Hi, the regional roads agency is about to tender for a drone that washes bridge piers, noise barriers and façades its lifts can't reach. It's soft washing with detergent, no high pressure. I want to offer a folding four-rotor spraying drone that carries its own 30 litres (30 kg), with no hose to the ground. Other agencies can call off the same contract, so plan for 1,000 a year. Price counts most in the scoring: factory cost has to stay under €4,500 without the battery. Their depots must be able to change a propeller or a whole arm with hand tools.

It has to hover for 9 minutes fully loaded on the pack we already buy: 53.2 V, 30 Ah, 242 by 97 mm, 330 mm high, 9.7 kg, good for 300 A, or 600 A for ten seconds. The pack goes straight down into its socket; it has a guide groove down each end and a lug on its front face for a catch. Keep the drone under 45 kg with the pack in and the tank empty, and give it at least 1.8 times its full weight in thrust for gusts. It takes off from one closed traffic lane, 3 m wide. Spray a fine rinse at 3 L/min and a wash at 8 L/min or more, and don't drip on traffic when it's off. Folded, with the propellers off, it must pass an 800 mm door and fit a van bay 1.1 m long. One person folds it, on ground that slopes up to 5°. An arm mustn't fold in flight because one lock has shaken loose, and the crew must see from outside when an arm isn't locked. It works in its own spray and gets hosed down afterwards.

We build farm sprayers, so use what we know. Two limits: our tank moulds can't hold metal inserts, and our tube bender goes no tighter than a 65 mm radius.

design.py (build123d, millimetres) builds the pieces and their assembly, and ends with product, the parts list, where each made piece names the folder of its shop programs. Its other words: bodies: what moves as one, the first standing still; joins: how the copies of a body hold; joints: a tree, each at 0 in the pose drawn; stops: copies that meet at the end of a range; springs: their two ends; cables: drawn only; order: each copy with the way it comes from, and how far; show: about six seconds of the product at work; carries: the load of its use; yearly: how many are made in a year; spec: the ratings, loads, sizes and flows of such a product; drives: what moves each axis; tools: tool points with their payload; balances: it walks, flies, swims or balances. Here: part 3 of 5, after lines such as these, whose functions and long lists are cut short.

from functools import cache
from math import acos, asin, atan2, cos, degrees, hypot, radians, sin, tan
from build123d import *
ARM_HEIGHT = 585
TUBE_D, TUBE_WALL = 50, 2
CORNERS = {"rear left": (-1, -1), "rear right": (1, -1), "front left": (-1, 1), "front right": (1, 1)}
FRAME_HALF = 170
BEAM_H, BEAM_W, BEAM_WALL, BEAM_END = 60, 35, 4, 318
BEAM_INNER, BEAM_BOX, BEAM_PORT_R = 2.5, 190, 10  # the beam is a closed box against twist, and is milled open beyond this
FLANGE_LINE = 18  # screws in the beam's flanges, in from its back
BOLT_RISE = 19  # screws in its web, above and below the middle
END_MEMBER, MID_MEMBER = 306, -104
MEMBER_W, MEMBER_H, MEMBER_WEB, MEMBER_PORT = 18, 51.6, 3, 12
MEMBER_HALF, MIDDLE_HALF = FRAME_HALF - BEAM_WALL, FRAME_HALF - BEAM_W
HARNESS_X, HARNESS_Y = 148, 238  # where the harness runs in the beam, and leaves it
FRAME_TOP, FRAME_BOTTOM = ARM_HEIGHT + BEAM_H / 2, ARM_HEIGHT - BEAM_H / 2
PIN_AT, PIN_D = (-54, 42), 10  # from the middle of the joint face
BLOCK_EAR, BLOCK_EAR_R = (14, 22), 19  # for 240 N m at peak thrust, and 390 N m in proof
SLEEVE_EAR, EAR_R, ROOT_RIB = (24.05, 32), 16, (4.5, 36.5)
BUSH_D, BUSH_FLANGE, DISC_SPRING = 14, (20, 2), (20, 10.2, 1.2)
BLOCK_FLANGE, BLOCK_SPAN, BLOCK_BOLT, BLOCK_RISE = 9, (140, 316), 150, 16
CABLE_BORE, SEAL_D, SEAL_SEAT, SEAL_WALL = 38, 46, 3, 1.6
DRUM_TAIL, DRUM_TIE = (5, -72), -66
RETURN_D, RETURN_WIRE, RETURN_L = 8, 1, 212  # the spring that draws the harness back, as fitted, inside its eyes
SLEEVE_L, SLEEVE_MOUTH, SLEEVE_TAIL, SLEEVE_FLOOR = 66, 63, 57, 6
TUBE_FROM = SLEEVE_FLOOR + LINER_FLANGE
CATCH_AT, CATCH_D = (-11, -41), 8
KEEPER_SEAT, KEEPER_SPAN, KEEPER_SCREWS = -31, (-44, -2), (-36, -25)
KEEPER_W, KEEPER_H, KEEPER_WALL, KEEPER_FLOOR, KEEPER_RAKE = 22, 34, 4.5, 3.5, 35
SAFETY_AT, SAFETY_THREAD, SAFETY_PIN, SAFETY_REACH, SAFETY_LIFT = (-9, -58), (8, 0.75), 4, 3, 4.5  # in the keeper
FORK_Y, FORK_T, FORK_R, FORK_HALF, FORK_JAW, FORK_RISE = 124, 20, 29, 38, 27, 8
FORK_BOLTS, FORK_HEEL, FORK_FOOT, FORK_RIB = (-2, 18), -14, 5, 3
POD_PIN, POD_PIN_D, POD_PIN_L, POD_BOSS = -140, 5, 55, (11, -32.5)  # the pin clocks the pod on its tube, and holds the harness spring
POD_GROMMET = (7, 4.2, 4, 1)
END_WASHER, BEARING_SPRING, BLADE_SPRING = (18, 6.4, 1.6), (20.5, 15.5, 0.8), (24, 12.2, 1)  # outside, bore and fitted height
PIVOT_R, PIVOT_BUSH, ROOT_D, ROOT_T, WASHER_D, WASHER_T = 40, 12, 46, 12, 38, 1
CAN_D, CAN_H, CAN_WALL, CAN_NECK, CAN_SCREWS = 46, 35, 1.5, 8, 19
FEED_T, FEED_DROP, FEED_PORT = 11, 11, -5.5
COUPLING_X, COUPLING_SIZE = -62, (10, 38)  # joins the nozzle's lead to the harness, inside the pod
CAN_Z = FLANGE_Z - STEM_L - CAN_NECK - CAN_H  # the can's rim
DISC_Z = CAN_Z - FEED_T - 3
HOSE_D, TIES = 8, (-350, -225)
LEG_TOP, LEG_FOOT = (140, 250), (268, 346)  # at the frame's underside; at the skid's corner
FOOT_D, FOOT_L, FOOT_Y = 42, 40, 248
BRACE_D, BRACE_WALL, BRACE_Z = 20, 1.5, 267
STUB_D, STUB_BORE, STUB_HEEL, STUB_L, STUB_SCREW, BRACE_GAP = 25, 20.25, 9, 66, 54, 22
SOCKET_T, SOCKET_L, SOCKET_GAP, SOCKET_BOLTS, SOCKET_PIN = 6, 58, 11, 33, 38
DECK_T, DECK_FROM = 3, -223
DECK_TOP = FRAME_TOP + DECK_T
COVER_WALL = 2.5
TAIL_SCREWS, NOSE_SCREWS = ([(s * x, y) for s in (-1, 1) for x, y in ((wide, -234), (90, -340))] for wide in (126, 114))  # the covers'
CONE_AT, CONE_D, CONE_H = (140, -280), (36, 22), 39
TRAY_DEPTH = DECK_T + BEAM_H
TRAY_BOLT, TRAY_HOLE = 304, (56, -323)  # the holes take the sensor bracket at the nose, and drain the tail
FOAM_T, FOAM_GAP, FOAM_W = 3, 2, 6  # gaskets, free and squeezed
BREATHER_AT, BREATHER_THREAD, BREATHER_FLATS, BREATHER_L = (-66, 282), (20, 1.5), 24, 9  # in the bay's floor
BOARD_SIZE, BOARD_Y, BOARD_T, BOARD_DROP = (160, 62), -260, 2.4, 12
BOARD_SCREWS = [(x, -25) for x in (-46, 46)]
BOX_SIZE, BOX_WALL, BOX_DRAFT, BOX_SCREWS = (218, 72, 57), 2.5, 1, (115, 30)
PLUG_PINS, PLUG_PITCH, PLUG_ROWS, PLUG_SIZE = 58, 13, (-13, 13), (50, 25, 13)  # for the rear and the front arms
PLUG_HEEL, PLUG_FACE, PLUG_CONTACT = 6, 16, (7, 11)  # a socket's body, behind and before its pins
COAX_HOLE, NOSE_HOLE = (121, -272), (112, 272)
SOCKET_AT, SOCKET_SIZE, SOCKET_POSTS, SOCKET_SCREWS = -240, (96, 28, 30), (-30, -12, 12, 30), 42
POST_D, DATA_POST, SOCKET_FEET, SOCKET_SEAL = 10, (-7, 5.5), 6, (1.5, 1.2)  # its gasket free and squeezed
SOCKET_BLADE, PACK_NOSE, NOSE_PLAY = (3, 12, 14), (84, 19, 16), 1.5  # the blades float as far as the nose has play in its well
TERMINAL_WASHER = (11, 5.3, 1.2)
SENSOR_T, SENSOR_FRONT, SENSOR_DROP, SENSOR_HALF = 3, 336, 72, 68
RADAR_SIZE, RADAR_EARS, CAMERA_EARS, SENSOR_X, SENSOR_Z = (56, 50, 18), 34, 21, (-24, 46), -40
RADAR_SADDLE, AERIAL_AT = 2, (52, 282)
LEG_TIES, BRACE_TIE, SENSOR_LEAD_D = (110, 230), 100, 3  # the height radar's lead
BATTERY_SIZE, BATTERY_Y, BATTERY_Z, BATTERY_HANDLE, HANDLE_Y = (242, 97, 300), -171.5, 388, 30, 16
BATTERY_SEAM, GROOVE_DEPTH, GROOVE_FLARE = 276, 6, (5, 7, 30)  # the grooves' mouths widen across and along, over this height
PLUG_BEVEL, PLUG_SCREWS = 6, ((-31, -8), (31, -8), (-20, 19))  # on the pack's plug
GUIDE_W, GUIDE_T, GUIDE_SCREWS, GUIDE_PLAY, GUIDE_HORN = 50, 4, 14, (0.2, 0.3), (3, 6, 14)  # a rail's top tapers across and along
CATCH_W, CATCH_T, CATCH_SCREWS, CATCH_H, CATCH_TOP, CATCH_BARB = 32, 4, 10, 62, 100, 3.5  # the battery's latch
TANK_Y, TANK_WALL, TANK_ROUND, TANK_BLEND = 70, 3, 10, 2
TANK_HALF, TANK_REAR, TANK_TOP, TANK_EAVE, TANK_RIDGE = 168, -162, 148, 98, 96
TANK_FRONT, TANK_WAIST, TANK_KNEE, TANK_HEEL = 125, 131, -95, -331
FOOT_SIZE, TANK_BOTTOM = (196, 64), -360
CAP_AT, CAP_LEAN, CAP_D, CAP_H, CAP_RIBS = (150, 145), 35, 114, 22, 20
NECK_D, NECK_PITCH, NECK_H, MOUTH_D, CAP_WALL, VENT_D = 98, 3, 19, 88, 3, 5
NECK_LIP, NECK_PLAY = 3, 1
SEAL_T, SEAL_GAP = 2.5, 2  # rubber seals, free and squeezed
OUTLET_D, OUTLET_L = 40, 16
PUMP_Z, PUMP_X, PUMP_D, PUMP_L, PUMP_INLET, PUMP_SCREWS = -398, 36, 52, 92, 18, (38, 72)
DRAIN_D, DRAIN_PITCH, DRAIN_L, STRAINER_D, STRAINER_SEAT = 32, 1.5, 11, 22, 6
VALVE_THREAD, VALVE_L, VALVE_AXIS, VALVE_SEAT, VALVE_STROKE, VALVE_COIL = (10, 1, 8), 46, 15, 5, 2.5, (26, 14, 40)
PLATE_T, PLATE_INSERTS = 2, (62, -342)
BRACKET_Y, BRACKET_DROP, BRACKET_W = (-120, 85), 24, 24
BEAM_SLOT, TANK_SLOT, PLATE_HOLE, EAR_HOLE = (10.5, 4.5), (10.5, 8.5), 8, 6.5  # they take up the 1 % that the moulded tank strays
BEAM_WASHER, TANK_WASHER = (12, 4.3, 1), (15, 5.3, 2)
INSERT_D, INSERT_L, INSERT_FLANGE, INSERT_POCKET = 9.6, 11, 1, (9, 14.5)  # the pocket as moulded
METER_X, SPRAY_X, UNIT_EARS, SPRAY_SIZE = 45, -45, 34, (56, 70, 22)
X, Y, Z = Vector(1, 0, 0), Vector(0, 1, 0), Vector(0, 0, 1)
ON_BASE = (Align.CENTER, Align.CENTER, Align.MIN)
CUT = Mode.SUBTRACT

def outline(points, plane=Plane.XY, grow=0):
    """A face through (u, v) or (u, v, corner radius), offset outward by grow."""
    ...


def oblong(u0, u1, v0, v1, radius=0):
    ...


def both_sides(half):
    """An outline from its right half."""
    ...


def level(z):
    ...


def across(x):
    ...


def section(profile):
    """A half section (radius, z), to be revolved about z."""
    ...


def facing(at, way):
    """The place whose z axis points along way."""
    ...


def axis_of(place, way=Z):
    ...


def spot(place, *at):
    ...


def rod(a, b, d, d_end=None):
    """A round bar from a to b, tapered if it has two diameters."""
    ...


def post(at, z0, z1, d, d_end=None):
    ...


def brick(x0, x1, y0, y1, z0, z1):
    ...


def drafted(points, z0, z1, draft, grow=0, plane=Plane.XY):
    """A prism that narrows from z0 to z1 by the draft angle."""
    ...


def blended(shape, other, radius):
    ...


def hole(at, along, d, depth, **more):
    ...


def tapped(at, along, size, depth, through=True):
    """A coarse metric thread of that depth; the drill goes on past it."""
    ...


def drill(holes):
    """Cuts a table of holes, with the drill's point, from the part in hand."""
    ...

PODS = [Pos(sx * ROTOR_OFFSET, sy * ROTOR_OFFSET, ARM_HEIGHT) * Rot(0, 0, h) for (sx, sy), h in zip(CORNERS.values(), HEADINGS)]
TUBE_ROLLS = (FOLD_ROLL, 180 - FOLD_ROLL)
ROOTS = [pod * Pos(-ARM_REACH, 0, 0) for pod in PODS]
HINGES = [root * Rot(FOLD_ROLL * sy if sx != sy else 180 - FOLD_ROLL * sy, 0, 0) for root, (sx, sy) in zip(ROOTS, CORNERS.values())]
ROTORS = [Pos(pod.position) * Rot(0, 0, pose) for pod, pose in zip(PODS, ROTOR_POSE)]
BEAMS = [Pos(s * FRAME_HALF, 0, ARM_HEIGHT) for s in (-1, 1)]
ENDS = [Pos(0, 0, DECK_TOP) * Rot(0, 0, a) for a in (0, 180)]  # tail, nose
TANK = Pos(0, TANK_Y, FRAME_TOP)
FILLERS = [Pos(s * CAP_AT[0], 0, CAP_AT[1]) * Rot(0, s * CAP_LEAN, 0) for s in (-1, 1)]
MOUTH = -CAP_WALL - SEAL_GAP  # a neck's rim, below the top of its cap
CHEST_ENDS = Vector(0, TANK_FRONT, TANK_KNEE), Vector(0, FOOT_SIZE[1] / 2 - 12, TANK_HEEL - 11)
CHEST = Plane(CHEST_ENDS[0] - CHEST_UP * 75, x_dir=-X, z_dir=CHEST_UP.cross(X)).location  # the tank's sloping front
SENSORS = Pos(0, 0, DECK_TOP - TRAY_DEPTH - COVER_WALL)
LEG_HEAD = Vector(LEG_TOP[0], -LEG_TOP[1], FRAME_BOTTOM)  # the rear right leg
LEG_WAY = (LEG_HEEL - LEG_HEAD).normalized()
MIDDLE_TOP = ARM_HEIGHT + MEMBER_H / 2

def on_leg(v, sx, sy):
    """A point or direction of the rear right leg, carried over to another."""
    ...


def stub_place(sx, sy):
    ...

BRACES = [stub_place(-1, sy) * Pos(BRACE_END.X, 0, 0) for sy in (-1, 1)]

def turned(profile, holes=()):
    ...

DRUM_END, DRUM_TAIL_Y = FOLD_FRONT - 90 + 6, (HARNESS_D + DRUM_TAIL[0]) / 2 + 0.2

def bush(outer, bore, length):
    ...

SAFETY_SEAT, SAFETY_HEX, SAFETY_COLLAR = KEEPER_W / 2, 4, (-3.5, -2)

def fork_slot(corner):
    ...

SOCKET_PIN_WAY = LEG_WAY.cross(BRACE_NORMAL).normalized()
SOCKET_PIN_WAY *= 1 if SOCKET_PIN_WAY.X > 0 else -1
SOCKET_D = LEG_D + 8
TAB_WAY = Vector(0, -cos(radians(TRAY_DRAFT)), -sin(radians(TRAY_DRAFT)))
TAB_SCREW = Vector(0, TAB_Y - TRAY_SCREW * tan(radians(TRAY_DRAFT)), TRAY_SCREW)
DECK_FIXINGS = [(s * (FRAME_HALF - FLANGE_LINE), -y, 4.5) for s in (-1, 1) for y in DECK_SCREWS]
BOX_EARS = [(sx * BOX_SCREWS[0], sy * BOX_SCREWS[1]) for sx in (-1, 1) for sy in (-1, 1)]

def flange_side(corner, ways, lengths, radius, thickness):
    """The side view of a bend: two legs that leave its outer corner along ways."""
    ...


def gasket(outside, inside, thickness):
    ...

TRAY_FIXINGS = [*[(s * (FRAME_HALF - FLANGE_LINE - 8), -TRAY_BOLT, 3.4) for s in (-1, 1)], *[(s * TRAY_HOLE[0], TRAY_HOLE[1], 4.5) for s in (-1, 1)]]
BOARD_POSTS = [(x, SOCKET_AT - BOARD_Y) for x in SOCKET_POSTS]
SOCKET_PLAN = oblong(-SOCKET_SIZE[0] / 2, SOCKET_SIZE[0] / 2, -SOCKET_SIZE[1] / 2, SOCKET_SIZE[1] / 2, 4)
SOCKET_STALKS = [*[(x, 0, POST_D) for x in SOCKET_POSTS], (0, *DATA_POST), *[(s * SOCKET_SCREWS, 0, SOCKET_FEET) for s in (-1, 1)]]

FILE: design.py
SOCKET_BLADES = [*[(x, 0, *SOCKET_BLADE) for x in SOCKET_POSTS], (0, 0, 5, 2, 9)]  # two for each pole, and the short tongue for CAN and presence
NOSE_PLAN = oblong(-PACK_NOSE[0] / 2, PACK_NOSE[0] / 2, -PACK_NOSE[1] / 2, PACK_NOSE[1] / 2, 2)


def make_battery_socket():
    """The dead side: its blades stand below the rim of a drained well. They float, so the guides carry the pack and the blades only the current."""
    h, foot = SOCKET_SIZE[2], -DECK_T - BOARD_DROP
    floor = h - PACK_NOSE[2]
    with BuildPart() as socket:
        extrude(outline(SOCKET_PLAN, level(SOCKET_SEAL[1])), h - SOCKET_SEAL[1], dir=Z)
        add([post((x, y), 0 if d == SOCKET_FEET else foot, SOCKET_SEAL[1], d) for x, y, d in SOCKET_STALKS])
        add([post((x, 0), foot, foot + 12, 5) for x in SOCKET_POSTS] + [post((s * SOCKET_SCREWS, 0), 0, 10, 4) for s in (-1, 1)], mode=CUT)
        add([drafted(NOSE_PLAN, floor, h, 0, NOSE_PLAY), drafted(NOSE_PLAN, h - 1, h, -45, NOSE_PLAY)], mode=CUT)
        add(brick(-SOCKET_SIZE[0], SOCKET_SIZE[0], -3, 3, floor, floor + 3), mode=CUT)  # drains
        for x, y, t, w, length in SOCKET_BLADES:
            blade = oblong(x - t / 2, x + t / 2, y - w / 2, y + w / 2)
            add([drafted(blade, floor, floor + length - 2, 0), drafted(blade, floor + length - 2, floor + length, 20)])
    return socket.part


def make_socket_gasket():
    with BuildPart() as seal:
        extrude(outline(SOCKET_PLAN), SOCKET_SEAL[0], dir=Z)
        add([post((x, y), 0, SOCKET_SEAL[0], d) for x, y, d in SOCKET_STALKS], mode=CUT)
    return seal.part


PLUG_KEYED = [(-PLUG_SIZE[1] / 2, 0), (PLUG_SIZE[1] / 2 - 2.5, 0), (PLUG_SIZE[1] / 2, 2.5), (PLUG_SIZE[1] / 2, PLUG_SIZE[2] - 2.5),
              (PLUG_SIZE[1] / 2 - 2.5, PLUG_SIZE[2]), (-PLUG_SIZE[1] / 2, PLUG_SIZE[2])]


def plug_contacts(grip=0):
    d, length = PLUG_CONTACT
    return [rod((PLUG_FACE, y, PLUG_SIZE[2] / 2), (PLUG_FACE - length, y, PLUG_SIZE[2] / 2), d + grip) for y in (-PLUG_PITCH / 2, PLUG_PITCH / 2)]


def make_arm_connector():
    """A board socket; the origin is between its pins."""
    with BuildPart() as connector:
        extrude(outline(PLUG_KEYED, across(-PLUG_HEEL)), PLUG_HEEL + PLUG_FACE, dir=X)
        add(plug_contacts(), mode=CUT)
    return connector.part


def make_arm_plug():
    """On the end of an arm's harness. It passes the block's mouth and the beam's grommet."""
    length, _, h = PLUG_SIZE
    with BuildPart() as plug:
        extrude(outline(PLUG_KEYED, across(PLUG_FACE)), length - PLUG_HEEL - PLUG_FACE, dir=X)
        add(plug_contacts(0.04))
        add([brick(x, x + 1, -8, 8, h - 0.6, h) for x in (25, 29, 32, 35)], mode=CUT)  # finger grip
    return plug.part


def make_standoff():
    with BuildPart() as standoff:
        with BuildSketch():
            RegularPolygon(2.75, 6, major_radius=False)
            Circle(1.5, mode=CUT)
        extrude(amount=BOARD_DROP)
    return standoff.part


def module(w, d, h):
    """A boxed unit with a row of sockets at each end."""
    with BuildPart() as box:
        extrude(outline(oblong(-w / 2, w / 2, -d / 2, d / 2, 3)), h, dir=Z)
        chamfer(box.edges().group_by(Axis.Z)[-1], 1.2)
        with Locations((0, 0, h / 2)), GridLocations(w, 12, 2, 2):
            Box(8, 9, 7, mode=CUT)
    return box.part


def make_rtk_antenna():
    return turned([(0, 0), (12, 0), (12, 8), (9, 10), (7, 33), (0, 33)])


def make_radio_antenna():
    """It hangs from z = 0 by its threaded socket."""
    return turned([(0, 9), (3, 9), (3, 0), (6, 0), (6, -22), (4.5, -26), (3.5, -110, 2), (0, -110)])


def eared(size, ears, d):
    """A sealed unit with a screw ear at each side."""
    w, depth, h = size
    with BuildPart() as unit:
        extrude(outline(oblong(-w / 2, w / 2, -depth / 2, depth / 2, 5)), h, dir=Z)
        fillet(unit.edges().group_by(Axis.Z)[-1], 3)
        with BuildSketch():
            SlotCenterToCenter(2 * ears, 12)
            with GridLocations(2 * ears, 0, 2, 1):
                Circle(d / 2, mode=CUT)
        extrude(amount=4)
    return unit.part

def make_camera():
    with BuildPart() as camera:
        add(eared((30, 30, 24), CAMERA_EARS, 3.4))
        add(post((0, 0), 24, 33, 18))
        add(post((0, 0), 31, 33, 13), mode=CUT)
    return camera.part


def make_flow_meter():
    with BuildPart() as meter:
        add(eared((52, 50, 26), UNIT_EARS, EAR_HOLE))
        add([rod((x, -34, 12), (x, 34, 12), 14) for x in (-12, 12)])
        add([rod((x, -34, 12), (x, 34, 12), HOSE_D) for x in (-12, 12)], mode=CUT)
    return meter.part


SENSOR_BEND, SENSOR_BACK = 4, AERIAL_AT[1] - 10
SENSOR_SEATS = [Plane((SENSOR_X[0], SENSOR_FRONT, SENSOR_Z), x_dir=X, z_dir=Y).location,  # obstacle radar, camera
                Plane((SENSOR_X[1], SENSOR_FRONT, SENSOR_Z), x_dir=Z, z_dir=Y).location]
SENSOR_SCREWS = [seat * Pos(s * ears, 0, 0) for seat, ears in zip(SENSOR_SEATS, (RADAR_EARS, CAMERA_EARS)) for s in (-1, 1)]
SENSOR_HOLES = [tapped(at.position, -axis_of(at), 3, SENSOR_T) for at in SENSOR_SCREWS]
SENSOR_FIXINGS = [(s * TRAY_HOLE[0], -TRAY_HOLE[1]) for s in (-1, 1)]
AERIALS = [(s * AERIAL_AT[0], AERIAL_AT[1]) for s in (-1, 1)]
SENSOR_CUTS = [*[(*at, 4.5) for at in SENSOR_FIXINGS], *[(*at, 6.4) for at in AERIALS]]


def make_sensor_bracket():
    side = flange_side((SENSOR_FRONT, 0), ((-1, 0), (0, -1)), (SENSOR_FRONT - SENSOR_BACK, SENSOR_DROP), SENSOR_BEND, SENSOR_T)
    with BuildPart() as bracket:
        extrude(outline(side, Plane.YZ), SENSOR_HALF, both=True)
        add([post((x, y), -SENSOR_T, 0, d) for x, y, d in SENSOR_CUTS], mode=CUT)
        drill(SENSOR_HOLES)
    return bracket.part


# ================================================================ battery
BATTERY_SEAT = FRAME_TOP + GUIDE_HORN[2] - BATTERY_Z
BATTERY_TOP = BATTERY_SIZE[2] + BATTERY_HANDLE
GROOVE_FLOOR = BATTERY_SIZE[0] / 2 - GROOVE_DEPTH
GUIDE_FACE = GROOVE_FLOOR + GUIDE_PLAY[0]
PACK_FRONT = BATTERY_Y + BATTERY_SIZE[1] / 2 - MID_MEMBER  # from the middle member
CATCH_LUG = CATCH_BARB + 1


def handle_tenons():
    """The handle's ends, which sit in the pack's shoulders."""
    return [brick(x, x + 12, -10, 10, -22, -14) for x in (-110, 98)]


def make_battery():
    w, d, h = BATTERY_SIZE
    plug, ledge = DECK_TOP + SOCKET_SIZE[2] + 0.5 - BATTERY_Z, MIDDLE_TOP + CATCH_H - 0.3 - BATTERY_Z
    half, (inward, along, rise) = GUIDE_W / 2 + GUIDE_PLAY[1], GROOVE_FLARE
    with BuildPart() as pack:
        extrude(outline(oblong(-w / 2, w / 2, -d / 2, d / 2, 8)), BATTERY_TOP, dir=Z)
        chamfer(pack.edges().group_by(Axis.Z)[0] + pack.edges().group_by(Axis.Z)[-1], 3)
        add(brick(-100, 100, -d / 2 + 22, d / 2 - 10, h - 6, BATTERY_TOP), mode=CUT)  # room for the hand
        with Locations((0, HANDLE_Y, BATTERY_TOP)):
            add(handle_tenons(), mode=CUT)
        add([brick(x, x + 28, -d / 2, -d / 2 + 3, h - 60, h + 24) for x in (-102, 74)], mode=CUT)
        add([brick(-108, 108, -d / 2, -d / 2 + 1, z, z + 3) for z in range(24, 190, 26)], mode=CUT)  # cooling grooves
        add(drafted(oblong(-70, 70, h - 14, h + 24, 4), d / 2 - 1, d / 2 + 8, 10, 0, Plane.XZ))
        add(drafted(oblong(-52, 52, plug, h + 26, 4), d / 2 - 1, d / 2 + 34, 0.5, 0, Plane.XZ))  # the plug, over the socket
        bevel = [(53, -d / 2 - 34 + PLUG_BEVEL + 1), (52 - PLUG_BEVEL - 1, -d / 2 - 35), (53, -d / 2 - 35)]
        add([drafted([(s * x, y) for x, y in bevel], plug - 1, h + 27, 0) for s in (-1, 1)], mode=CUT)
        add([brick(x - 0.7, x + 0.7, -d / 2 - 35, -d / 2 - 33, plug + 4, h + 8) for x in (-27, 27)], mode=CUT)
        for x, z in PLUG_SCREWS:  # sunk
            add(rod((x, -d / 2 - 35, h + z), (x, -d / 2 - 31, h + z), 6), mode=CUT)
            add(rod((x, -d / 2 - 32.5, h + z), (x, -d / 2 - 31, h + z), 4.5))
        with Locations((0, SOCKET_AT - BATTERY_Y, plug)):
            add(drafted(NOSE_PLAN, 1, -PACK_NOSE[2], 0))  # the live contacts lie 5 mm deep in its slots, out of a finger's reach
            for x, y, t, b, length in SOCKET_BLADES:
                slot = oblong(x - t / 2 - 0.2, x + t / 2 + 0.2, y - b / 2 - 0.2, y + b / 2 + 0.2)
                add([drafted(slot, -PACK_NOSE[2], length - PACK_NOSE[2], 0), drafted(slot, 1 - PACK_NOSE[2], -PACK_NOSE[2], -45)], mode=CUT)
        for s in (-1, 1):
            for z in (h - 6, h + 18):  # the plate's sunk screws
                add(rod((s * 62, -d / 2 - 9, z), (s * 62, -d / 2 - 6, z), 6), mode=CUT)
                add(rod((s * 62, -d / 2 - 7.5, z), (s * 62, -d / 2 - 6, z), 4.5))
            add(brick(*sorted((s * (w / 2 - 11), s * w)), -d / 2, -d / 2 + 14, h - 4, h + 24), mode=CUT)  # recess in each rear corner
        plan = oblong(-w / 2, w / 2, -d / 2, d / 2, 8)
        add(gasket(outline(plan, grow=0.01), outline(plan, grow=-0.8), 1).moved(Pos(0, 0, BATTERY_SEAM)) - brick(-72, 72, -d, 0, 0, h), mode=CUT)
        lug = [(d / 2 - 1, ledge), (d / 2 + CATCH_LUG, ledge), (d / 2 + CATCH_LUG, ledge - 2), (d / 2 - 1, ledge - 17)]
        extrude(outline(lug, Plane.YZ), CATCH_W / 2 + 4, both=True)  # for the latch
        add([brick(-28, 28, -d / 2 + 6, -d / 2 + 14, BATTERY_TOP - 1.5, BATTERY_TOP), post((40, -d / 2 + 10), BATTERY_TOP - 1.5, BATTERY_TOP, 10)],
            mode=CUT)  # gauge and switch
        rows = ((0, inward, along), (rise, 0, 0), (BATTERY_SEAT, 0, 0))
        groove = Solid.make_loft([outline(oblong(GROOVE_FLOOR - a, w, -half - b, half + b), level(z)).outer_wire() for z, a, b in rows], ruled=True)
        add([groove, groove.mirror(Plane.YZ)], mode=CUT)
    return pack.part


def make_battery_handle():
    with BuildPart() as handle:
        with BuildSketch(Plane.XZ):
            with BuildLine():
                ThreePointArc((-100, -12), (0, 2), (100, -12))
                ThreePointArc((-100, -24), (0, -10), (100, -24))
                Line((-100, -12), (-100, -24))
                Line((100, -12), (100, -24))
            make_face()
        extrude(amount=14, both=True)
        add(handle_tenons())
    return handle.part


GUIDE_HOLES = [hole((FRAME_HALF - FLANGE_LINE, GUIDE_T, s * GUIDE_SCREWS), -Y, 4.5, GUIDE_T + 3) for s in (-1, 1)]


@cache
def guide_moulding():
    """x out from the battery's middle, y up from the beam's top. A rail with its foot against the beam, and a tapered horn that finds the pack and seats it."""
    foot, (inward, along, top), back = -BEAM_H, GUIDE_HORN, GUIDE_FACE + 3.5
    profile = [(GUIDE_FACE, foot), (MIDDLE_HALF - 0.1, foot), (MIDDLE_HALF - 0.1, foot + 3.5), (back, foot + 3.5, 2), (back, 0, 2), (FRAME_HALF - 6, 0),
               (FRAME_HALF - 6, GUIDE_T, 1), (back + 0.4, GUIDE_T, 1), (back + inward, top), (GUIDE_FACE + inward, top), (GUIDE_FACE, GUIDE_T, 3)]
    taper = [(GUIDE_T + 1, GUIDE_W / 2), (top, GUIDE_W / 2 - along), (top, GUIDE_W / 2)]
    with BuildPart() as guide:
        add(drafted(profile, 0, GUIDE_W / 2, 0.5))
        extrude(outline(taper, across(GROOVE_FLOOR)), 10, dir=X, mode=CUT)
        mirror(about=Plane.XY)
    return guide.part


def make_battery_guide():
    with BuildPart() as guide:
        add(guide_moulding())
        drill(GUIDE_HOLES)
    return guide.part


CATCH_FOOT = 4.5
CATCH_DRILLED = [hole((0, CATCH_FOOT, s * CATCH_SCREWS), -Y, 4.5, CATCH_FOOT + 3) for s in (-1, 1)]


@cache
def catch_moulding():
    """x forward from the middle member, y up from its top. The pack's weight snaps it over the lug; the barb is square, and 30 N on the tab frees it."""
    back = PACK_FRONT + CATCH_LUG
    front, tip = back + CATCH_T, PACK_FRONT + CATCH_LUG - CATCH_BARB
    profile = [(back, 0, 2), (MEMBER_W / 2, 0), (MEMBER_W / 2, CATCH_FOOT, 1), (front, CATCH_FOOT, 3), (front, CATCH_H + 3.5, 2), (tip + 3.8, CATCH_H + 3.5, 0.6),
               (front, CATCH_H + 16, 10), (front + 4.5, CATCH_TOP, 1.2), (back + 5, CATCH_TOP, 1.2), (back, CATCH_H + 16, 10), (tip, CATCH_H + 3.5),
               (tip, CATCH_H), (back, CATCH_H)]
    with BuildPart() as catch:
        add(drafted(profile, 0, CATCH_W / 2, 0.5))
        mirror(about=Plane.XY)
    return catch.part


def make_battery_latch():
    with BuildPart() as catch:
        add(catch_moulding())
        drill(CATCH_DRILLED)
    return catch.part


# ================================================================ tank
@cache
def facets(front, side, plan):
    """A faceted core from its three views, one corner radius inside the tank's skin."""
    views = ((front, Plane.XZ), (side, Plane.YZ), (plan, Plane.XY))
    prisms = [Solid.extrude(outline(points, plane.offset(-500), -TANK_ROUND), plane.z_dir * 1000) for points, plane in views]
    return prisms[0].intersect(prisms[1]).solids()[0].intersect(prisms[2]).solids()[0]


def tank_cores():
    front, rear, far = TANK_FRONT, TANK_REAR, 400
    wide = tuple(oblong(-far, far, -far, far))
    views = [
        (both_sides([(TANK_HALF, 0), (TANK_HALF, TANK_EAVE), (TANK_RIDGE, TANK_TOP)]),  # shoulders
         [(rear + 5, -9), (front, -9), (front, 110), (front - 30, TANK_TOP + 9), (rear + 27, TANK_TOP + 9), (rear + 5, 92)],
         both_sides([(120, rear), (TANK_HALF + 4, rear + 40), (TANK_HALF + 4, front - 30), (130, front + 4)])),
        (both_sides([(86, 30), (80, TANK_TOP + 2)]), [(rear, 20), (rear + 62, 20), (rear + 62, far), (rear + 3, far)], wide),  # raised panel
        (both_sides([(92, 110), (76, TANK_TOP + 9)]), [(-104, 110), (front - 20, 110), (front - 52, TANK_TOP + 20), (-36, TANK_TOP + 20)], wide),  # crown
        (both_sides([(102, -far + 40), (TANK_WAIST, -245), (TANK_WAIST, 40)]),  # body
         [(rear, 50), (rear, TANK_HEEL), (CHEST_ENDS[1].Y, CHEST_ENDS[1].Z), (front, TANK_KNEE), (front, -12), (front - 20, 50)], wide),
        (both_sides([(FOOT_SIZE[0] / 2, TANK_BOTTOM), (FOOT_SIZE[0] / 2, -290)]), oblong(-FOOT_SIZE[1] / 2, FOOT_SIZE[1] / 2, -far, 0), wide),  # sump
    ]
    return [facets(*map(tuple, three)) for three in views]


def tank_form(wall=0, spare=0):
    """The tank's outside, or with a wall the room in it. Necks and outlet stand out by spare, to be cut off."""
    shoulders, panel, crown, body, sump = [core.offset_3d([], TANK_ROUND - wall) for core in tank_cores()]
    necks = [post((0, 0), MOUTH - 48, MOUTH - NECK_LIP + spare, MOUTH_D - 2 * wall).moved(place) for place in FILLERS]
    lugs = [Solid.make_sphere(17 - wall).moved(Pos(s * 82, 80, TANK_TOP - 6)) for s in (-1, 1)]
    outlet = post((0, 0), TANK_BOTTOM - OUTLET_L - spare, TANK_BOTTOM + 8, OUTLET_D - 2 * wall)
    for block in (*necks, crown, panel):
        shoulders = blended(shoulders, block, TANK_BLEND + wall)
    lower = blended(body, blended(sump, outlet, wall), TANK_BLEND + wall)
    return blended(shoulders, lower, TANK_BLEND + wall).fuse(*lugs)


BRACKET_SEATS = [facing((s * TANK_WAIST, y, -BEAM_H - BRACKET_DROP), X * s) for s in (-1, 1) for y in BRACKET_Y]
PLATE_SEATS = [facing((s * PLATE_INSERTS[0], FOOT_SIZE[1] / 2, PLATE_INSERTS[1]), Y) for s in (-1, 1)]
UNIT_SEATS = [CHEST * Pos(x + s * UNIT_EARS, 0, 0) for x in (METER_X, SPRAY_X) for s in (-1, 1)]
INSERT_SEATS = BRACKET_SEATS + PLATE_SEATS + UNIT_SEATS


def insert_pockets(wall=0):
    """The core pin for each insert, or with a wall the skin that melts on over it."""
    r, depth = INSERT_POCKET[0] / 2 + wall, INSERT_POCKET[1] + wall
    root = [(r + wall - 1, 1), (r + wall - 1, 1 - wall), (r, -wall - 1)] if wall else [(r, 1)]  # the melt fills the corner at the boss's root
    pocket = Solid.revolve(section([(0, 1), *root, (r, -depth, wall), (0, -depth)]), 360, Axis.Z)
    return [pocket.moved(seat) for seat in INSERT_SEATS]


TANK_HOLES = [hole(seat.position, -axis_of(seat), INSERT_D, INSERT_POCKET[1]) for seat in INSERT_SEATS]


@cache
def make_tank():
    """The wall stays closed behind its inserts. They are set hot into blind, moulded bosses in place of being moulded in"""
    with BuildPart() as tank:
        add(tank_form())
        add(tank_form(TANK_WALL, 1).cut(*insert_pockets(TANK_WALL)), mode=CUT)
        add(insert_pockets(), mode=CUT)
        drill(TANK_HOLES)
    return tank.part


def make_tank_insert():
    """Its knurl and anchor grooves, 10 mm across, melt into the boss and aren't drawn"""
    r = INSERT_D / 2 + 0.02
    return turned([(0, -INSERT_L), (r - 0.4, -INSERT_L), (r, 1 - INSERT_L), (r, 0), (6.5, 0), (6.5, INSERT_FLANGE), (2.5, INSERT_FLANGE), (2.5, 2 - INSERT_L),
                   (0, 2 - INSERT_L)])


NECK_BORES = MOUTH_D / 2 - TANK_WALL, MOUTH_D / 2 + NECK_PLAY


def make_filler_neck():
    """A threaded ring. Its lip is pressed on the routed rim of the tank's mouth and spin-welded there; its skirt clears the moulded neck."""
    r, (lip, skirt) = NECK_D / 2, NECK_BORES
    return turned([(lip, 0), (r - 1.5, 0), (r, -1.5), (r, -NECK_H), (skirt, -NECK_H), (skirt, -NECK_LIP), (lip, -NECK_LIP)])


CAP_CORE, CAP_RELIEF = NECK_D / 2 - 0.54 * NECK_PITCH, -CAP_WALL - 1.5  # the crests of its thread, and the end of its run-out


@cache
def cap_moulding():
    """Its top is at z = 0."""
    r = NECK_D / 2 + CAP_WALL - 0.4
    with BuildPart() as cap:
        revolve(section([(0, 0), (r - 0.2, 0, 2), (r + 0.3, -CAP_H), (CAP_CORE, -CAP_H), (CAP_CORE - 0.2, -CAP_WALL), (0, -CAP_WALL)]), Axis.Z)
        with PolarLocations(0, CAP_RIBS):
            add(drafted(oblong(r - 1.5, CAP_D / 2, -1.6, 1.6, 1), -CAP_H, -2.5, 1.2))
        revolve(section([(r - 1, -CAP_H), (CAP_D / 2 + 0.4, -CAP_H), (CAP_D / 2 + 0.3, -CAP_H + 2.5), (r - 1, -CAP_H + 2.5)]), Axis.Z)
        revolve(section([(r - 9, -1), (r - 8.5, 1.5), (r - 6.5, 1.5), (r - 6, -1)]), Axis.Z)  # bead round the top
        add(post((0, 0), -CAP_WALL - 1, 1, VENT_D + 0.1, VENT_D), mode=CUT)
    return cap.part


def make_filler_cap():
    with BuildPart() as cap:
        add(cap_moulding())
        add(post((0, 0), -CAP_H, CAP_RELIEF, NECK_D), mode=CUT)
    return cap.part


CAP_SEAL = NECK_D - 3, MOUTH_D - 2 * TANK_WALL


def make_cap_seal():
    return bush(*CAP_SEAL, SEAL_T)


def make_vent_valve():
    """A duckbill: it lets air in as the tank empties, and no water out."""
    r, under = VENT_D / 2 + 0.1, -CAP_WALL
    return turned([(0.3, under - 7), (1, under - 7), (r + 0.4, under - 0.6), (r + 0.4, under), (r, under), (r, 0), (r + 1.4, 0), (r + 1.2, 0.8),
                   (1.7, 0.8), (1.7, under - 1)])


MANIFOLD_FOOT, MANIFOLD_BORE, BOWL_R = -24, OUTLET_D / 2 + SEAL_GAP, DRAIN_D / 2 + 3
MANIFOLD_TOP, MANIFOLD_SEAT = TANK_BOTTOM - 2 - PUMP_Z, TANK_BOTTOM - OUTLET_L - SEAL_GAP - PUMP_Z
THROAT = MANIFOLD_SEAT - 3.5
STRAINER_FOOT = MANIFOLD_FOOT + DRAIN_L - STRAINER_SEAT


def manifold_cores():
    """The inlet from above with the throat for the strainer, the bowl from below, and the two pump ports."""
    throat = STRAINER_D / 2 + 0.1
    inlet = [(0, THROAT), (throat, THROAT), (throat + 0.05, MANIFOLD_SEAT), (MANIFOLD_BORE - 0.05, MANIFOLD_SEAT), (MANIFOLD_BORE + 0.1, MANIFOLD_TOP + 1),
             (0, MANIFOLD_TOP + 1)]
    ports = [rod((0, 0, 0), X * s * (PUMP_X + 1), PUMP_INLET - 0.2, PUMP_INLET + 0.5) for s in (-1, 1)]
    return [Solid.revolve(section(inlet), 360, Axis.Z), post((0, 0), MANIFOLD_FOOT - 1, THROAT, DRAIN_D - 1.7, DRAIN_D - 2.5), *ports]


@cache
def manifold_moulding():
    with BuildPart() as manifold:
        revolve(section([(0, MANIFOLD_FOOT), (BOWL_R, MANIFOLD_FOOT), (BOWL_R - 0.6, THROAT - 1), (MANIFOLD_BORE + 3, THROAT + 1.3, 2),
                         (MANIFOLD_BORE + 3, MANIFOLD_TOP), (0, MANIFOLD_TOP)]), Axis.Z)
        add([rod((0, 0, 0), X * s * PUMP_X, PUMP_INLET + 7, PUMP_INLET + 6.2) for s in (-1, 1)])
        add(manifold_cores(), mode=CUT)
    return manifold.part


MANIFOLD_HOLES = [hole(Z * MANIFOLD_FOOT, Z, DRAIN_D - DRAIN_PITCH, DRAIN_L + 5, angle=180, tap=DRAIN_D, tap_depth=DRAIN_L + 2.5, pitch=DRAIN_PITCH)]


def make_outlet_manifold():
    """Pushed over the tank's outlet, and kept there by the pumps in its sides. They draw from outside the strainer; the tank and the plug open into it."""
    with BuildPart() as manifold:
        add(manifold_moulding())
        drill(MANIFOLD_HOLES)
    return manifold.part


def make_drain_plug():
    """Undoing it drains the tank, flushes the dirt out and brings the strainer with it."""
    r, seat = DRAIN_D / 2, STRAINER_D / 2
    with BuildPart() as plug:
        revolve(section([(0, STRAINER_SEAT - DRAIN_L), (seat, STRAINER_SEAT - DRAIN_L), (seat, -DRAIN_L), (r, -DRAIN_L), (r, 0), (BOWL_R, 0), (BOWL_R, 3), (0, 3)]),
                Axis.Z)
        with BuildSketch(level(3)):
            RegularPolygon(11, 6, major_radius=False)
        extrude(amount=6)
    return plug.part


def make_strainer():
    """A cage open at both ends; its mesh isn't drawn"""
    length, r = MANIFOLD_SEAT - STRAINER_FOOT, STRAINER_D / 2
    with BuildPart() as strainer:
        revolve(section([(r - 1.2, 0), (r, 0), (r, length - 1), (r - 0.6, length), (r - 1.2, length)]), Axis.Z)
        with Locations((0, 0, STRAINER_SEAT + 1)), PolarLocations(r, 6):
            Box(5, 7.5, THROAT - STRAINER_FOOT - STRAINER_SEAT - 2, align=ON_BASE, mode=CUT)
    return strainer.part


def make_outlet_seal():
    """A cup that is squeezed between the tank's outlet and the manifold."""
    inner, outer, bore = (OUTLET_D + SEAL_GAP - SEAL_T) / 2, (OUTLET_D + SEAL_GAP + SEAL_T) / 2, STRAINER_D / 2 + 2
    return turned([(bore, 0), (outer - 0.6, 0), (outer, 2), (outer, 14), (inner, 14), (inner, SEAL_GAP), (bore, SEAL_GAP)])


PUMP_PAD = FOOT_SIZE[1] / 2 + INSERT_FLANGE
PUMP_OUTLET = (14, 16.5, 40)  # at the top of the casing, so that air leaves through it


def pump(hand):
    """Along z from its inlet face; x is up on the left-hand pump, y is forward."""
    r = PUMP_D / 2
    z, y, top = PUMP_OUTLET
    with BuildPart() as unit:
        revolve(section([(0, -13), (PUMP_INLET / 2, -13), (PUMP_INLET / 2, 0), (r, 0, 3), (r, 27), (r - 3, 28), (r - 3, PUMP_L, 4), (0, PUMP_L)]), Axis.Z)
        add(brick(-9, 9, 0, PUMP_PAD, PUMP_SCREWS[0] - 7, PUMP_SCREWS[1] + 7))
        add(rod((hand * y, 0, z), (hand * y, top, z), 16))
        add([post((0, 0), -13, 6, 13), post((0, 0), 6, 22, 42), post((0, 0), 22, 34, 6.06), post((0, 0), 34, 80, 20.4),
             rod((hand * y, 0, z), (hand * y, top, z), HOSE_D), rod((hand * y, top - 10, z), (hand * y, top, z), VALVE_THREAD[0])], mode=CUT)
        add([rod((0, PUMP_PAD - 10, at), (0, PUMP_PAD, at), 4) for at in PUMP_SCREWS], mode=CUT)
    return unit.part


VALVE_CORE = VALVE_COIL[2] - 7


def on_valve(x0, x1, d, z=VALVE_AXIS):
    return rod((x0, 0, z), (x1, 0, z), d)


def make_spray_valve():
    """Along z from the pump's outlet. Shut, it stops the tank from running out through a nozzle. It needs no pressure to open, so the tank's own head
    drives the air out ahead of the water and floods the pump."""
    (d, _, length), (coil, coil_from, coil_to), port = VALVE_THREAD, VALVE_COIL, 5.5
    with BuildPart() as valve:
        add([post((0, 0), -length, 0, d), brick(-8, coil_from, -12, 12, 0, 2 * VALVE_AXIS), on_valve(coil_from, coil_to, coil), post((0, 0), 2 * VALVE_AXIS, VALVE_L, 14)])
        add([post((0, 0), -length, VALVE_AXIS + 3, port + 0.5), on_valve(0, VALVE_SEAT, port), on_valve(VALVE_SEAT, VALVE_SEAT + 7, 22),
             on_valve(VALVE_SEAT + 7, VALVE_CORE + VALVE_STROKE, 8.1)], mode=CUT)
        add([on_valve(0, VALVE_SEAT, port, VALVE_AXIS + 8), post((0, 0), VALVE_AXIS + 5, VALVE_L, port + 0.5), post((0, 0), VALVE_L - 14, VALVE_L, HOSE_D)], mode=CUT)
    return valve.part


def make_valve_plunger():
    with BuildPart() as plunger:
        add(on_valve(VALVE_SEAT, VALVE_CORE, 8))
    return plunger.part


def make_pump_impeller():
    with BuildPart() as impeller:
        add([post((0, 0), 19, 21.5, 39), post((0, 0), 12, 34.1, 6), post((0, 0), 34.1, 79.9, 20)])
        with Locations((0, 0, 8)), PolarLocations(12.5, 6):
            Box(12, 1.6, 11, rotation=(0, 0, 25), align=ON_BASE)
    return impeller.part


PLATE_PLAN = both_sides([(PUMP_X + PUMP_SCREWS[0] - 12, PUMP_Z + 26, 5), (PUMP_X + PUMP_SCREWS[0] - 12, PUMP_Z - 10, 4),
                         (PUMP_X + PUMP_SCREWS[1] + 10, PUMP_Z - 10, 4), (PUMP_X + PUMP_SCREWS[1] + 10, PUMP_Z + 12, 8),
                         (PLATE_INSERTS[0] + 12, PLATE_INSERTS[1] + 10, 6)])
PLATE_HOLES = [*[(s * PLATE_INSERTS[0], PLATE_INSERTS[1], PLATE_HOLE) for s in (-1, 1)], *[(s * (PUMP_X + at), PUMP_Z, 4.5) for s in (-1, 1) for at in PUMP_SCREWS]]


def make_pump_plate():
    with BuildPart() as plate:
        with BuildSketch():
            add(outline(PLATE_PLAN))
            for x, y, d in PLATE_HOLES:
                with Locations((x, y)):
                    Circle(d / 2, mode=CUT)
        extrude(amount=PLATE_T)
    return plate.part


CLIP_T, CLIP_HOSE = 1.6, (5.3, -17)  # the hose, out from the bracket and down from its screw


def make_hose_clip():
    with BuildPart() as clip:
        with BuildSketch(Plane.XZ):
            add(outline(oblong(0, CLIP_T, CLIP_HOSE[1], 6)))
            with Locations(CLIP_HOSE):
                Circle(CLIP_HOSE[0] - 0.1)
                Circle(HOSE_D / 2 + 0.1, mode=CUT)
        extrude(amount=6, both=True)
        add(rod((0, 0, 0), X * CLIP_T, 5.3), mode=CUT)
    return clip.part


BRACKET_REACH, BRACKET_BEND, BRACKET_END = FRAME_HALF - FLANGE_LINE - TANK_WAIST - INSERT_FLANGE, 3, 10


def round_slot(u, v, along_u, along_v):
    """The outline of a slot with round ends."""
    return oblong(u - along_u / 2, u + along_u / 2, v - along_v / 2, v + along_v / 2, min(along_u, along_v) / 2)


def make_tank_bracket():
    """Slotted across at the beam, along and upward at the tank. Its screws are tightened with the tank standing on its shoulders."""
    side = flange_side((0, 0), ((1, 0), (0, -1)), (BRACKET_REACH + BRACKET_END, BRACKET_DROP + BRACKET_END), BRACKET_BEND, PLATE_T)
    with BuildPart() as bracket:
        extrude(outline(side, Plane.XZ), BRACKET_W / 2, both=True)
        extrude(outline(round_slot(BRACKET_REACH, 0, *BEAM_SLOT)), PLATE_T, dir=-Z, mode=CUT)
        extrude(outline(round_slot(0, -BRACKET_DROP, *TANK_SLOT), Plane.YZ), PLATE_T, dir=X, mode=CUT)
    return bracket.part


# ================================================================ standard parts
@cache
def make_screw(name):
    standard, size = name.split()
    d, length = map(float, size.lstrip("M").split("x"))
    r, shank = d / 2, [(0, -length), (0.38 * d, -length), (d / 2, -length + 0.12 * d)]
    if standard == "ISO4762":
        head, top = {3: 5.5, 4: 7, 5: 8.5, 6: 10, 8: 13}[d] / 2, d
        profile = [*shank, (r, 0), (head, 0), (head, 0.9 * d), (0.9 * head, d), (0, d)]
    elif standard == "ISO7380":
        head, top = {3: 5.7, 4: 7.6, 5: 9.5, 6: 10.5}[d] / 2, 0.55 * d
        profile = [*shank, (r, 0), (head, 0), (head, 0.4 * top, 0.3 * top), (0.41 * head, top), (0, top)]
    elif standard == "ISO10642":
        top, profile = 0, [*shank, (r, -0.62 * d), (1.12 * d, 0), (0, 0)]
    else:
        top, profile = 0.83 * d, [(0, -length), (0.1 * d, -length), (r, -length + 0.8 * d), (r, 0), (0.94 * d, 0), (0.94 * d, 0.48 * d), (0.64 * d, 0.83 * d),
                                  (0, 0.83 * d)]
    with BuildPart() as screw:
        revolve(section(profile), Axis.Z)
        with BuildSketch(level(top)):
            RegularPolygon(0.4 * d if standard == "ISO4762" else 0.31 * d, 6, major_radius=False)
        extrude(amount=-0.45 * d, mode=CUT)
    return screw.part


@cache
def make_lock_nut(d):
    flats, hexagon, height = {3: (5.5, 2.4, 4), 4: (7, 3.2, 5), 5: (8, 4.7, 6.2), 6: (10, 5.2, 7), 8: (13, 6.8, 9.2)}[d]
    with BuildPart() as nut:
        with BuildSketch():
            RegularPolygon(flats / 2, 6, major_radius=False)
        extrude(amount=hexagon)
        add(post((0, 0), hexagon, height, 0.94 * flats, 0.8 * flats))
        add(post((0, 0), 0, height, d), mode=CUT)
    return nut.part


def make_thin_nut(d, flats, height):
    with BuildPart() as nut:
        with BuildSketch():
            RegularPolygon(flats / 2, 6, major_radius=False)
            Circle(d / 2, mode=CUT)
        extrude(amount=height)
    return nut.part


def make_spring_pin(d, length):
    """Drawn a little larger than its hole, which it presses on."""
    r, bore, c = d / 2 + 0.04, d / 4, d / 10
    return turned([(bore, 0), (r - c, 0), (r, 2 * c), (r, length - 2 * c), (r - c, length), (bore, length)])


def make_grommet(seat, bore, grip, lip):
    """The wall lies between z = 0 and -grip."""
    r, rim = seat / 2 + 0.25, seat / 2 + lip
    return turned([(bore / 2, -grip - lip), (r, -grip - lip), (rim, -grip - lip / 3), (rim, -grip), (r, -grip), (r, 0), (rim, 0), (rim, lip / 3), (r, lip),
                   (bore / 2, lip)])


def make_lead_sleeve():
    bore, r = POD_GROMMET[1] / 2 + 0.2, POD_GROMMET[0] / 2 + 0.1
    return turned([(bore, -11.5), (r - 0.5, -11.5), (r, -11), (r, 0), (r + 1.2, 0), (r + 1.2, 1), (bore, 1)])


def make_stud():
    return turned(oblong(0, 3, -40, 0))


# ================================================================ where each copy stands
FLIP = Rot(180, 0, 0)
ALONG_X = Rot(0, 90, 0)
SIDES = (-1, 1)
BLOCKS = [root * Rot(180 * (sy > 0), 0, 0) for root, (_, sy) in zip(ROOTS, CORNERS.values())]
TOPSIDE = [FLIP if axis_of(hinge).Z < 0 else Pos() for hinge in HINGES]
UPRIGHT = [hinge * Pos(*PIN_AT) * up for hinge, up in zip(HINGES, TOPSIDE)]  # on each pin, z upward
SAFETIES = [hinge * Pos(*SAFETY_AT) * up * Pos(0, 0, SAFETY_SEAT) for hinge, up in zip(HINGES, TOPSIDE)]
KEEPER = Pos(0, KEEPER_SEAT, 0) * Rot(90, 0, 0)
FORKS = {rise: [Plane((s * FRAME_HALF, -rise * FORK_Y, ARM_HEIGHT), x_dir=X * s, z_dir=Y * -s * rise).location for s in SIDES] for rise in (1, -1)}
PIVOTS = [rotor * Rot(0, 0, a) * Pos(PIVOT_R, 0, 0) for rotor in ROTORS for a in (0, 180)]
LEGS = [(sx, sy) for sy in SIDES for sx in SIDES]
BOARD = Pos(0, BOARD_Y, FRAME_TOP - BOARD_DROP) * Rot(0, 180, 0)
BOX = Pos(0, BOARD_Y, FRAME_TOP - FOAM_GAP)
HARNESS_SEALS = [BOX * Pos(s * (BOX_SIZE[0] - BOX_WALL) / 2, 0, 0) * Rot(0, s * BOX_DRAFT, 0) * Plane.YZ.location for s in SIDES]
HOOP_UPS = [Vector(-s * LEG_WAY.X, 0, -LEG_WAY.Z).normalized() for s in SIDES]
FRONT_LEG = Plane(on_leg(LEG_HEAD, 1, 1), x_dir=on_leg(LEG_WAY, 1, 1), z_dir=on_leg(SOCKET_PIN_WAY, 1, 1)).location  # x down the right one
HEIGHT_RADAR = Pos(BRACES[1].position - Z * (BRACE_D / 2 + RADAR_SADDLE))
MANIFOLD = TANK * Pos(0, 0, PUMP_Z)
PUMPS = [MANIFOLD * Pos(s * PUMP_X, 0, 0) * Rot(0, s * 90, 0) for s in SIDES]
VALVES = [MANIFOLD * Plane((s * (PUMP_X + PUMP_OUTLET[0]), PUMP_OUTLET[2], PUMP_OUTLET[1]), x_dir=X * -s, z_dir=Y).location for s in SIDES]
BRACKET_HEADS = [TANK * Pos(s * (FRAME_HALF - FLANGE_LINE), y, -BEAM_H - PLATE_T) * FLIP for s in SIDES for y in BRACKET_Y]
TANK_GRIP = INSERT_FLANGE + PLATE_T + TANK_WASHER[2]
ARM_PLUGS = [BOARD * Pos(-sx * PLUG_PINS, PLUG_ROWS[sy > 0], BOARD_T) * Rot(0, 0, 90 + 90 * sx) for sx, sy in CORNERS.values()]
COUPLING_Z = (COUPLING_SIZE[0] - TUBE_D) / 2
DISCS = [pod * Pos(0, 0, DISC_Z) for pod in PODS[:2]]
ELBOWS = [pod * Pos(CAN_D / 2, 0, CAN_Z + FEED_PORT) for pod in PODS[:2]]
NOSE_UNITS = {"Flight controller": ((0, 268), (72, 54, 17)), "RTK receiver": ((0, 322), (66, 44, 17)), "Power module": ((68, 268), (36, 44, 17)),
              "Radio receiver": ((-80, 248), (40, 28, 17))}


def each(frames, *places):
    return [frame * place for frame in frames for place in places]


def spots(points, z, turn=Pos()):
    return [Pos(*at, z) * turn for at in points]


def through_bolts(seats, grip):
    """A bolt on one side of each seat and its nut on the other."""
    return [facing(at + way * grip / 2, way) for at, way in seats], [facing(at - way * grip / 2, -way) for at, way in seats]


LEG_BOLTS, LEG_NUTS = through_bolts([(on_leg(LEG_HEAD + LEG_WAY * SOCKET_PIN, *leg), on_leg(SOCKET_PIN_WAY, *leg)) for leg in LEGS], SOCKET_D + 0.5)
STUB_BOLTS, STUB_NUTS = through_bolts([(spot(stub_place(*leg), STUB_SCREW, 0, 0),
                                        axis_of(stub_place(*leg)) * (1 if axis_of(stub_place(*leg)).Z > 0 else -1)) for leg in LEGS], STUB_D)

SOCKET_BOLT_PLACES, SOCKET_NUT_PLACES = through_bolts([(Vector(sx * (FRAME_HALF - FLANGE_LINE), sy * LEG_TOP[1] + k * SOCKET_BOLTS,
                                                               FRAME_BOTTOM + (BEAM_WALL - SOCKET_T) / 2), -Z) for sx, sy in LEGS for k in SIDES],
                                                      BEAM_WALL + SOCKET_T)
BLOCK_BOLTS, BLOCK_NUTS = through_bolts([(Vector(sx * (FRAME_HALF + (BLOCK_FLANGE - BEAM_WALL) / 2), sy * BLOCK_BOLT, ARM_HEIGHT + k * BLOCK_RISE), X * -sx)
                                         for sx, sy in LEGS for k in SIDES], BEAM_WALL + BLOCK_FLANGE)
SENSOR_BOLTS, SENSOR_NUTS = through_bolts([(spot(SENSORS, *at, (COVER_WALL - SENSOR_T) / 2), -Z) for at in SENSOR_FIXINGS], COVER_WALL + SENSOR_T)

PLACES = {
    "Left beam": BEAMS[:1],
    "Right beam": BEAMS[1:],
    "Cross member": [Pos(0, s * END_MEMBER, ARM_HEIGHT) for s in SIDES],
    "Middle member": [Pos(0, MID_MEMBER, ARM_HEIGHT)],
    "Beam grommet": [facing((sx * FRAME_HALF, sy * HARNESS_Y, ARM_HEIGHT), X * sx) for sx, sy in LEGS],
    "Member screw": [facing((s * (MIDDLE_HALF + BEAM_INNER), MID_MEMBER, ARM_HEIGHT + k * BOLT_RISE), X * s) for s in SIDES for k in SIDES],
    "Corner stud": [facing((sx * (MEMBER_HALF + 22), sy * END_MEMBER, ARM_HEIGHT + k * BOLT_RISE), X * sx) for sx, sy in LEGS for k in SIDES],
    "Corner nut": [facing((sx * (FRAME_HALF + BLOCK_FLANGE), sy * END_MEMBER, ARM_HEIGHT + k * BOLT_RISE), X * sx) for sx, sy in LEGS for k in SIDES],
    "Left block": BLOCKS[0::2],
    "Right block": BLOCKS[1::2],
    "Block bolt": BLOCK_BOLTS,
    "Block nut": BLOCK_NUTS,
    "Hinge bush": each(UPRIGHT, Pos(0, 0, BLOCK_EAR[1]), FLIP * Pos(0, 0, BLOCK_EAR[1])),
    "Disc spring": each(UPRIGHT, Pos(0, 0, SLEEVE_EAR[1])),
    "Latch keeper": each(HINGES, KEEPER),
    "Keeper screw": each(HINGES, *[KEEPER * Pos(x, 0, KEEPER_FLOOR) for x in KEEPER_SCREWS]),
    "Catch pin": each(HINGES, Pos(*CATCH_AT, -KEEPER_W / 2)),
    "Hinge pin": each(UPRIGHT, Pos(0, 0, SLEEVE_EAR[1] + DISC_SPRING[2])),
    "Pin washer": each(UPRIGHT, FLIP * Pos(0, 0, SLEEVE_EAR[1])),
    "Pin screw": each(UPRIGHT, FLIP * Pos(0, 0, SLEEVE_EAR[1] + END_WASHER[2])),
    "Joint seal": each(HINGES, facing(X * SEAL_SEAT, -X)),
    "Harness guide": HINGES,
    "Harness tie": each(HINGES, Pos(DRUM_TIE, DRUM_TAIL_Y, 0) * Rot(-90, 0, 0)),
    "Harness spring": each(PODS, Pos(POD_PIN + POD_PIN_D / 2 + 0.04 - RETURN_L, 0, 0)),
    "Upper fork": FORKS[1],
    "Lower fork": FORKS[-1],
    "Fork liner": each(FORKS[1], fork_slot(3)) + each(FORKS[-1], fork_slot(1)),
    "Fork bolt": each(FORKS[1] + FORKS[-1], *[Pos(-BEAM_WALL, y, 0) * ALONG_X * FLIP for y in FORK_BOLTS]),
    "Fork nut": each(FORKS[1] + FORKS[-1], *[Pos(FORK_FOOT, y, 0) * ALONG_X for y in FORK_BOLTS]),
    "Leg hoop": [Pos(s * LEG_FOOT[0], 0, FOOT_D / 2) * Rot(0, 0, 90 - 90 * s) for s in SIDES],
    "Right socket": [Pos(on_leg(LEG_HEAD, *LEGS[k])) * Rot(0, 0, a) for k, a in ((1, 0), (2, 180))],
    "Left socket": [Pos(on_leg(LEG_HEAD, *LEGS[k])) * Rot(0, 0, a) for k, a in ((0, 0), (3, 180))],
    "Socket bolt": SOCKET_BOLT_PLACES,
    "Socket nut": SOCKET_NUT_PLACES,
    "Leg bolt": LEG_BOLTS,
    "Leg nut": LEG_NUTS,
    "Brace stub": [stub_place(*leg) for leg in LEGS],
    "Leg brace": BRACES[:1],
    "Front brace": BRACES[1:],
    "Brace bolt": STUB_BOLTS,
    "Brace nut": STUB_NUTS,
    "Foot pad": [Plane((sx * LEG_FOOT[0], sy * FOOT_Y, FOOT_D / 2), x_dir=HOOP_UPS[sx > 0].cross(Y * sy), z_dir=Y * sy).location for sx, sy in LEGS],
    "Battery guide": [Plane((0, BATTERY_Y, FRAME_TOP), x_dir=X * s, z_dir=Y * -s).location for s in SIDES],
    "Guide screw": [Pos(s * (FRAME_HALF - FLANGE_LINE), BATTERY_Y + k * GUIDE_SCREWS, FRAME_TOP + GUIDE_T) for s in SIDES for k in SIDES],
    "Battery latch": [Pos(0, MID_MEMBER, MIDDLE_TOP) * Plane.YZ.location],
    "Latch screw": spots([(s * CATCH_SCREWS, MID_MEMBER) for s in SIDES], MIDDLE_TOP + CATCH_FOOT),
    "Battery": [Pos(0, BATTERY_Y, BATTERY_Z)],
    "Battery handle": [Pos(0, BATTERY_Y + HANDLE_Y, BATTERY_Z + BATTERY_TOP)],
    "Tank": [TANK],
    "Tank insert": each([TANK], *INSERT_SEATS),
    "Tank bracket": [TANK * Pos(s * (TANK_WAIST + INSERT_FLANGE), y, -BEAM_H) * Rot(0, 0, 90 - 90 * s) for s in SIDES for y in BRACKET_Y],
    "Bracket washer": BRACKET_HEADS,
    "Bracket screw": each(BRACKET_HEADS, Pos(0, 0, BEAM_WASHER[2])),
    "Tank washer": each([TANK], *[seat * Pos(0, 0, INSERT_FLANGE + PLATE_T) for seat in BRACKET_SEATS + PLATE_SEATS]),
    "Hose clip": [TANK * Pos(spot(seat, 0, 0, TANK_GRIP)) * Rot(0, 0, 180 * (seat.position.X < 0)) for seat in BRACKET_SEATS],
    "Tank screw": [TANK * seat * Pos(0, 0, TANK_GRIP + CLIP_T * (k < 4)) for k, seat in enumerate(BRACKET_SEATS + PLATE_SEATS)],
    "Unit screw": [TANK * seat * Pos(0, 0, INSERT_FLANGE + 4) for seat in UNIT_SEATS],
    "Filler neck": [TANK * filler * Pos(0, 0, MOUTH) for filler in FILLERS],
    "Filler cap": each([TANK], *FILLERS),
    "Cap seal": [TANK * filler * Pos(0, 0, -CAP_WALL - SEAL_T) for filler in FILLERS],
    "Vent valve": each([TANK], *FILLERS),
    "Strainer": [MANIFOLD * Pos(0, 0, STRAINER_FOOT)],
    "Outlet seal": [MANIFOLD * Pos(0, 0, MANIFOLD_SEAT)],
    "Outlet manifold": [MANIFOLD],
    "Drain plug": [MANIFOLD * Pos(0, 0, MANIFOLD_FOOT) * FLIP],
    "Left pump": PUMPS[:1],
    "Right pump": PUMPS[1:],
    "Left impeller": PUMPS[:1],
    "Right impeller": PUMPS[1:],
    "Spray valve": VALVES,
    "Valve plunger": VALVES,
    "Pump plate": [TANK * Pos(0, PUMP_PAD + PLATE_T, 0) * Rot(90, 0, 0)],
    "Pump screw": [TANK * facing((x, PUMP_PAD + PLATE_T, z), Y) for x, z, _ in PLATE_HOLES[2:]],
    "Flow meter": [TANK * CHEST * Pos(METER_X, 0, INSERT_FLANGE)],
    "Spray board": [TANK * CHEST * Pos(SPRAY_X, 0, INSERT_FLANGE)],
    "Rear deck": ENDS[:1],
    "Front deck": ENDS[1:],
    "Coax grommet": spots([(s * COAX_HOLE[0], COAX_HOLE[1]) for s in SIDES], DECK_TOP),
    "Nose grommet": spots([(s * NOSE_HOLE[0], NOSE_HOLE[1]) for s in SIDES], DECK_TOP),
    "Deck screw": each(ENDS, *[Pos(x, y, 0) for x, y, _ in DECK_FIXINGS]),
    "Rear cover": ENDS[:1],
    "Front cover": ENDS[1:],
    "Bay gasket": ENDS[1:],
    "Bay breather": [Pos(*BREATHER_AT, FRAME_TOP)],
    "Breather nut": [Pos(*BREATHER_AT, DECK_TOP)],
    "Cover screw": [end * place for end, points in zip(ENDS, (TAIL_SCREWS, NOSE_SCREWS)) for place in spots(points, -DECK_T, FLIP)],
    "Tray": ENDS,
    "Tray screw": each(ENDS, *[Pos(x, y, -TRAY_DEPTH - COVER_WALL) * FLIP for x, y, _ in TRAY_FIXINGS[:2]], facing(TAB_SCREW + TAB_WAY * COVER_WALL, TAB_WAY)),
    "Battery socket": [Pos(0, SOCKET_AT, DECK_TOP)],
    "Socket gasket": [Pos(0, SOCKET_AT, DECK_TOP)],
    "Plug screw": spots([(s * SOCKET_SCREWS, SOCKET_AT) for s in SIDES], FRAME_TOP, FLIP),
    "Distribution board": [BOARD],
    "Arm connector": ARM_PLUGS,
    "Arm plug": ARM_PLUGS,
    "Terminal washer": each([BOARD], *spots(BOARD_POSTS, BOARD_T)),
    "Terminal screw": each([BOARD], *spots(BOARD_POSTS, BOARD_T + TERMINAL_WASHER[2])),
    "Board standoff": [Pos(x, BOARD_Y + y, FRAME_TOP - BOARD_DROP) for x, y in BOARD_SCREWS],
    "Board screw": [*spots([(x, BOARD_Y + y) for x, y in BOARD_SCREWS], DECK_TOP), *each([BOARD], *spots(BOARD_SCREWS, BOARD_T))],
    "Board box": [BOX],
    "Box gasket": [BOX * Pos(0, 0, FOAM_GAP - FOAM_T)],
    "Box screw": each([BOX], *spots(BOX_EARS, -3, FLIP)),
    "Harness seal": HARNESS_SEALS,
    "RTK antenna": [Pos(s * CONE_AT[0], CONE_AT[1], DECK_TOP) for s in SIDES],
    **{name: [Pos(*at, DECK_TOP)] for name, (at, _) in NOSE_UNITS.items()},
    "Sensor bracket": [SENSORS],
    "Sensor bolt": SENSOR_BOLTS,
    "Sensor nut": SENSOR_NUTS,
    "Radio antenna": each([SENSORS], *spots(AERIALS, -SENSOR_T)),
    "Antenna nut": each([SENSORS], *spots(AERIALS, 0)),
    "Radar": [HEIGHT_RADAR * FLIP, SENSORS * SENSOR_SEATS[0]],
    "Radar saddle": [HEIGHT_RADAR * Pos(s * RADAR_EARS, 0, 0) for s in SIDES],
    "Radar bolt": [HEIGHT_RADAR * Pos(s * RADAR_EARS, 0, RADAR_SADDLE + BRACE_D) for s in SIDES],
    "Radar nut": [HEIGHT_RADAR * Pos(s * RADAR_EARS, 0, -4) * FLIP for s in SIDES],
    "Leg tie": [FRONT_LEG * Pos(at, 0, 0) for at in LEG_TIES],
    "Brace tie": [Pos(BRACES[1].position + X * BRACE_TIE)],
    "Camera": [SENSORS * SENSOR_SEATS[1]],
    "Sensor screw": [SENSORS * at * Pos(0, 0, 4) for at in SENSOR_SCREWS],
    "Arm sleeve": HINGES,
    "Arm tube": [root * Rot(TUBE_ROLLS[sx > 0], 0, 0) * Pos(TUBE_FROM, 0, 0) for root, (sx, _) in zip(ROOTS, LEGS)],
    "Tube liner": each(HINGES, Pos(SLEEVE_FLOOR, 0, 0) * ALONG_X),
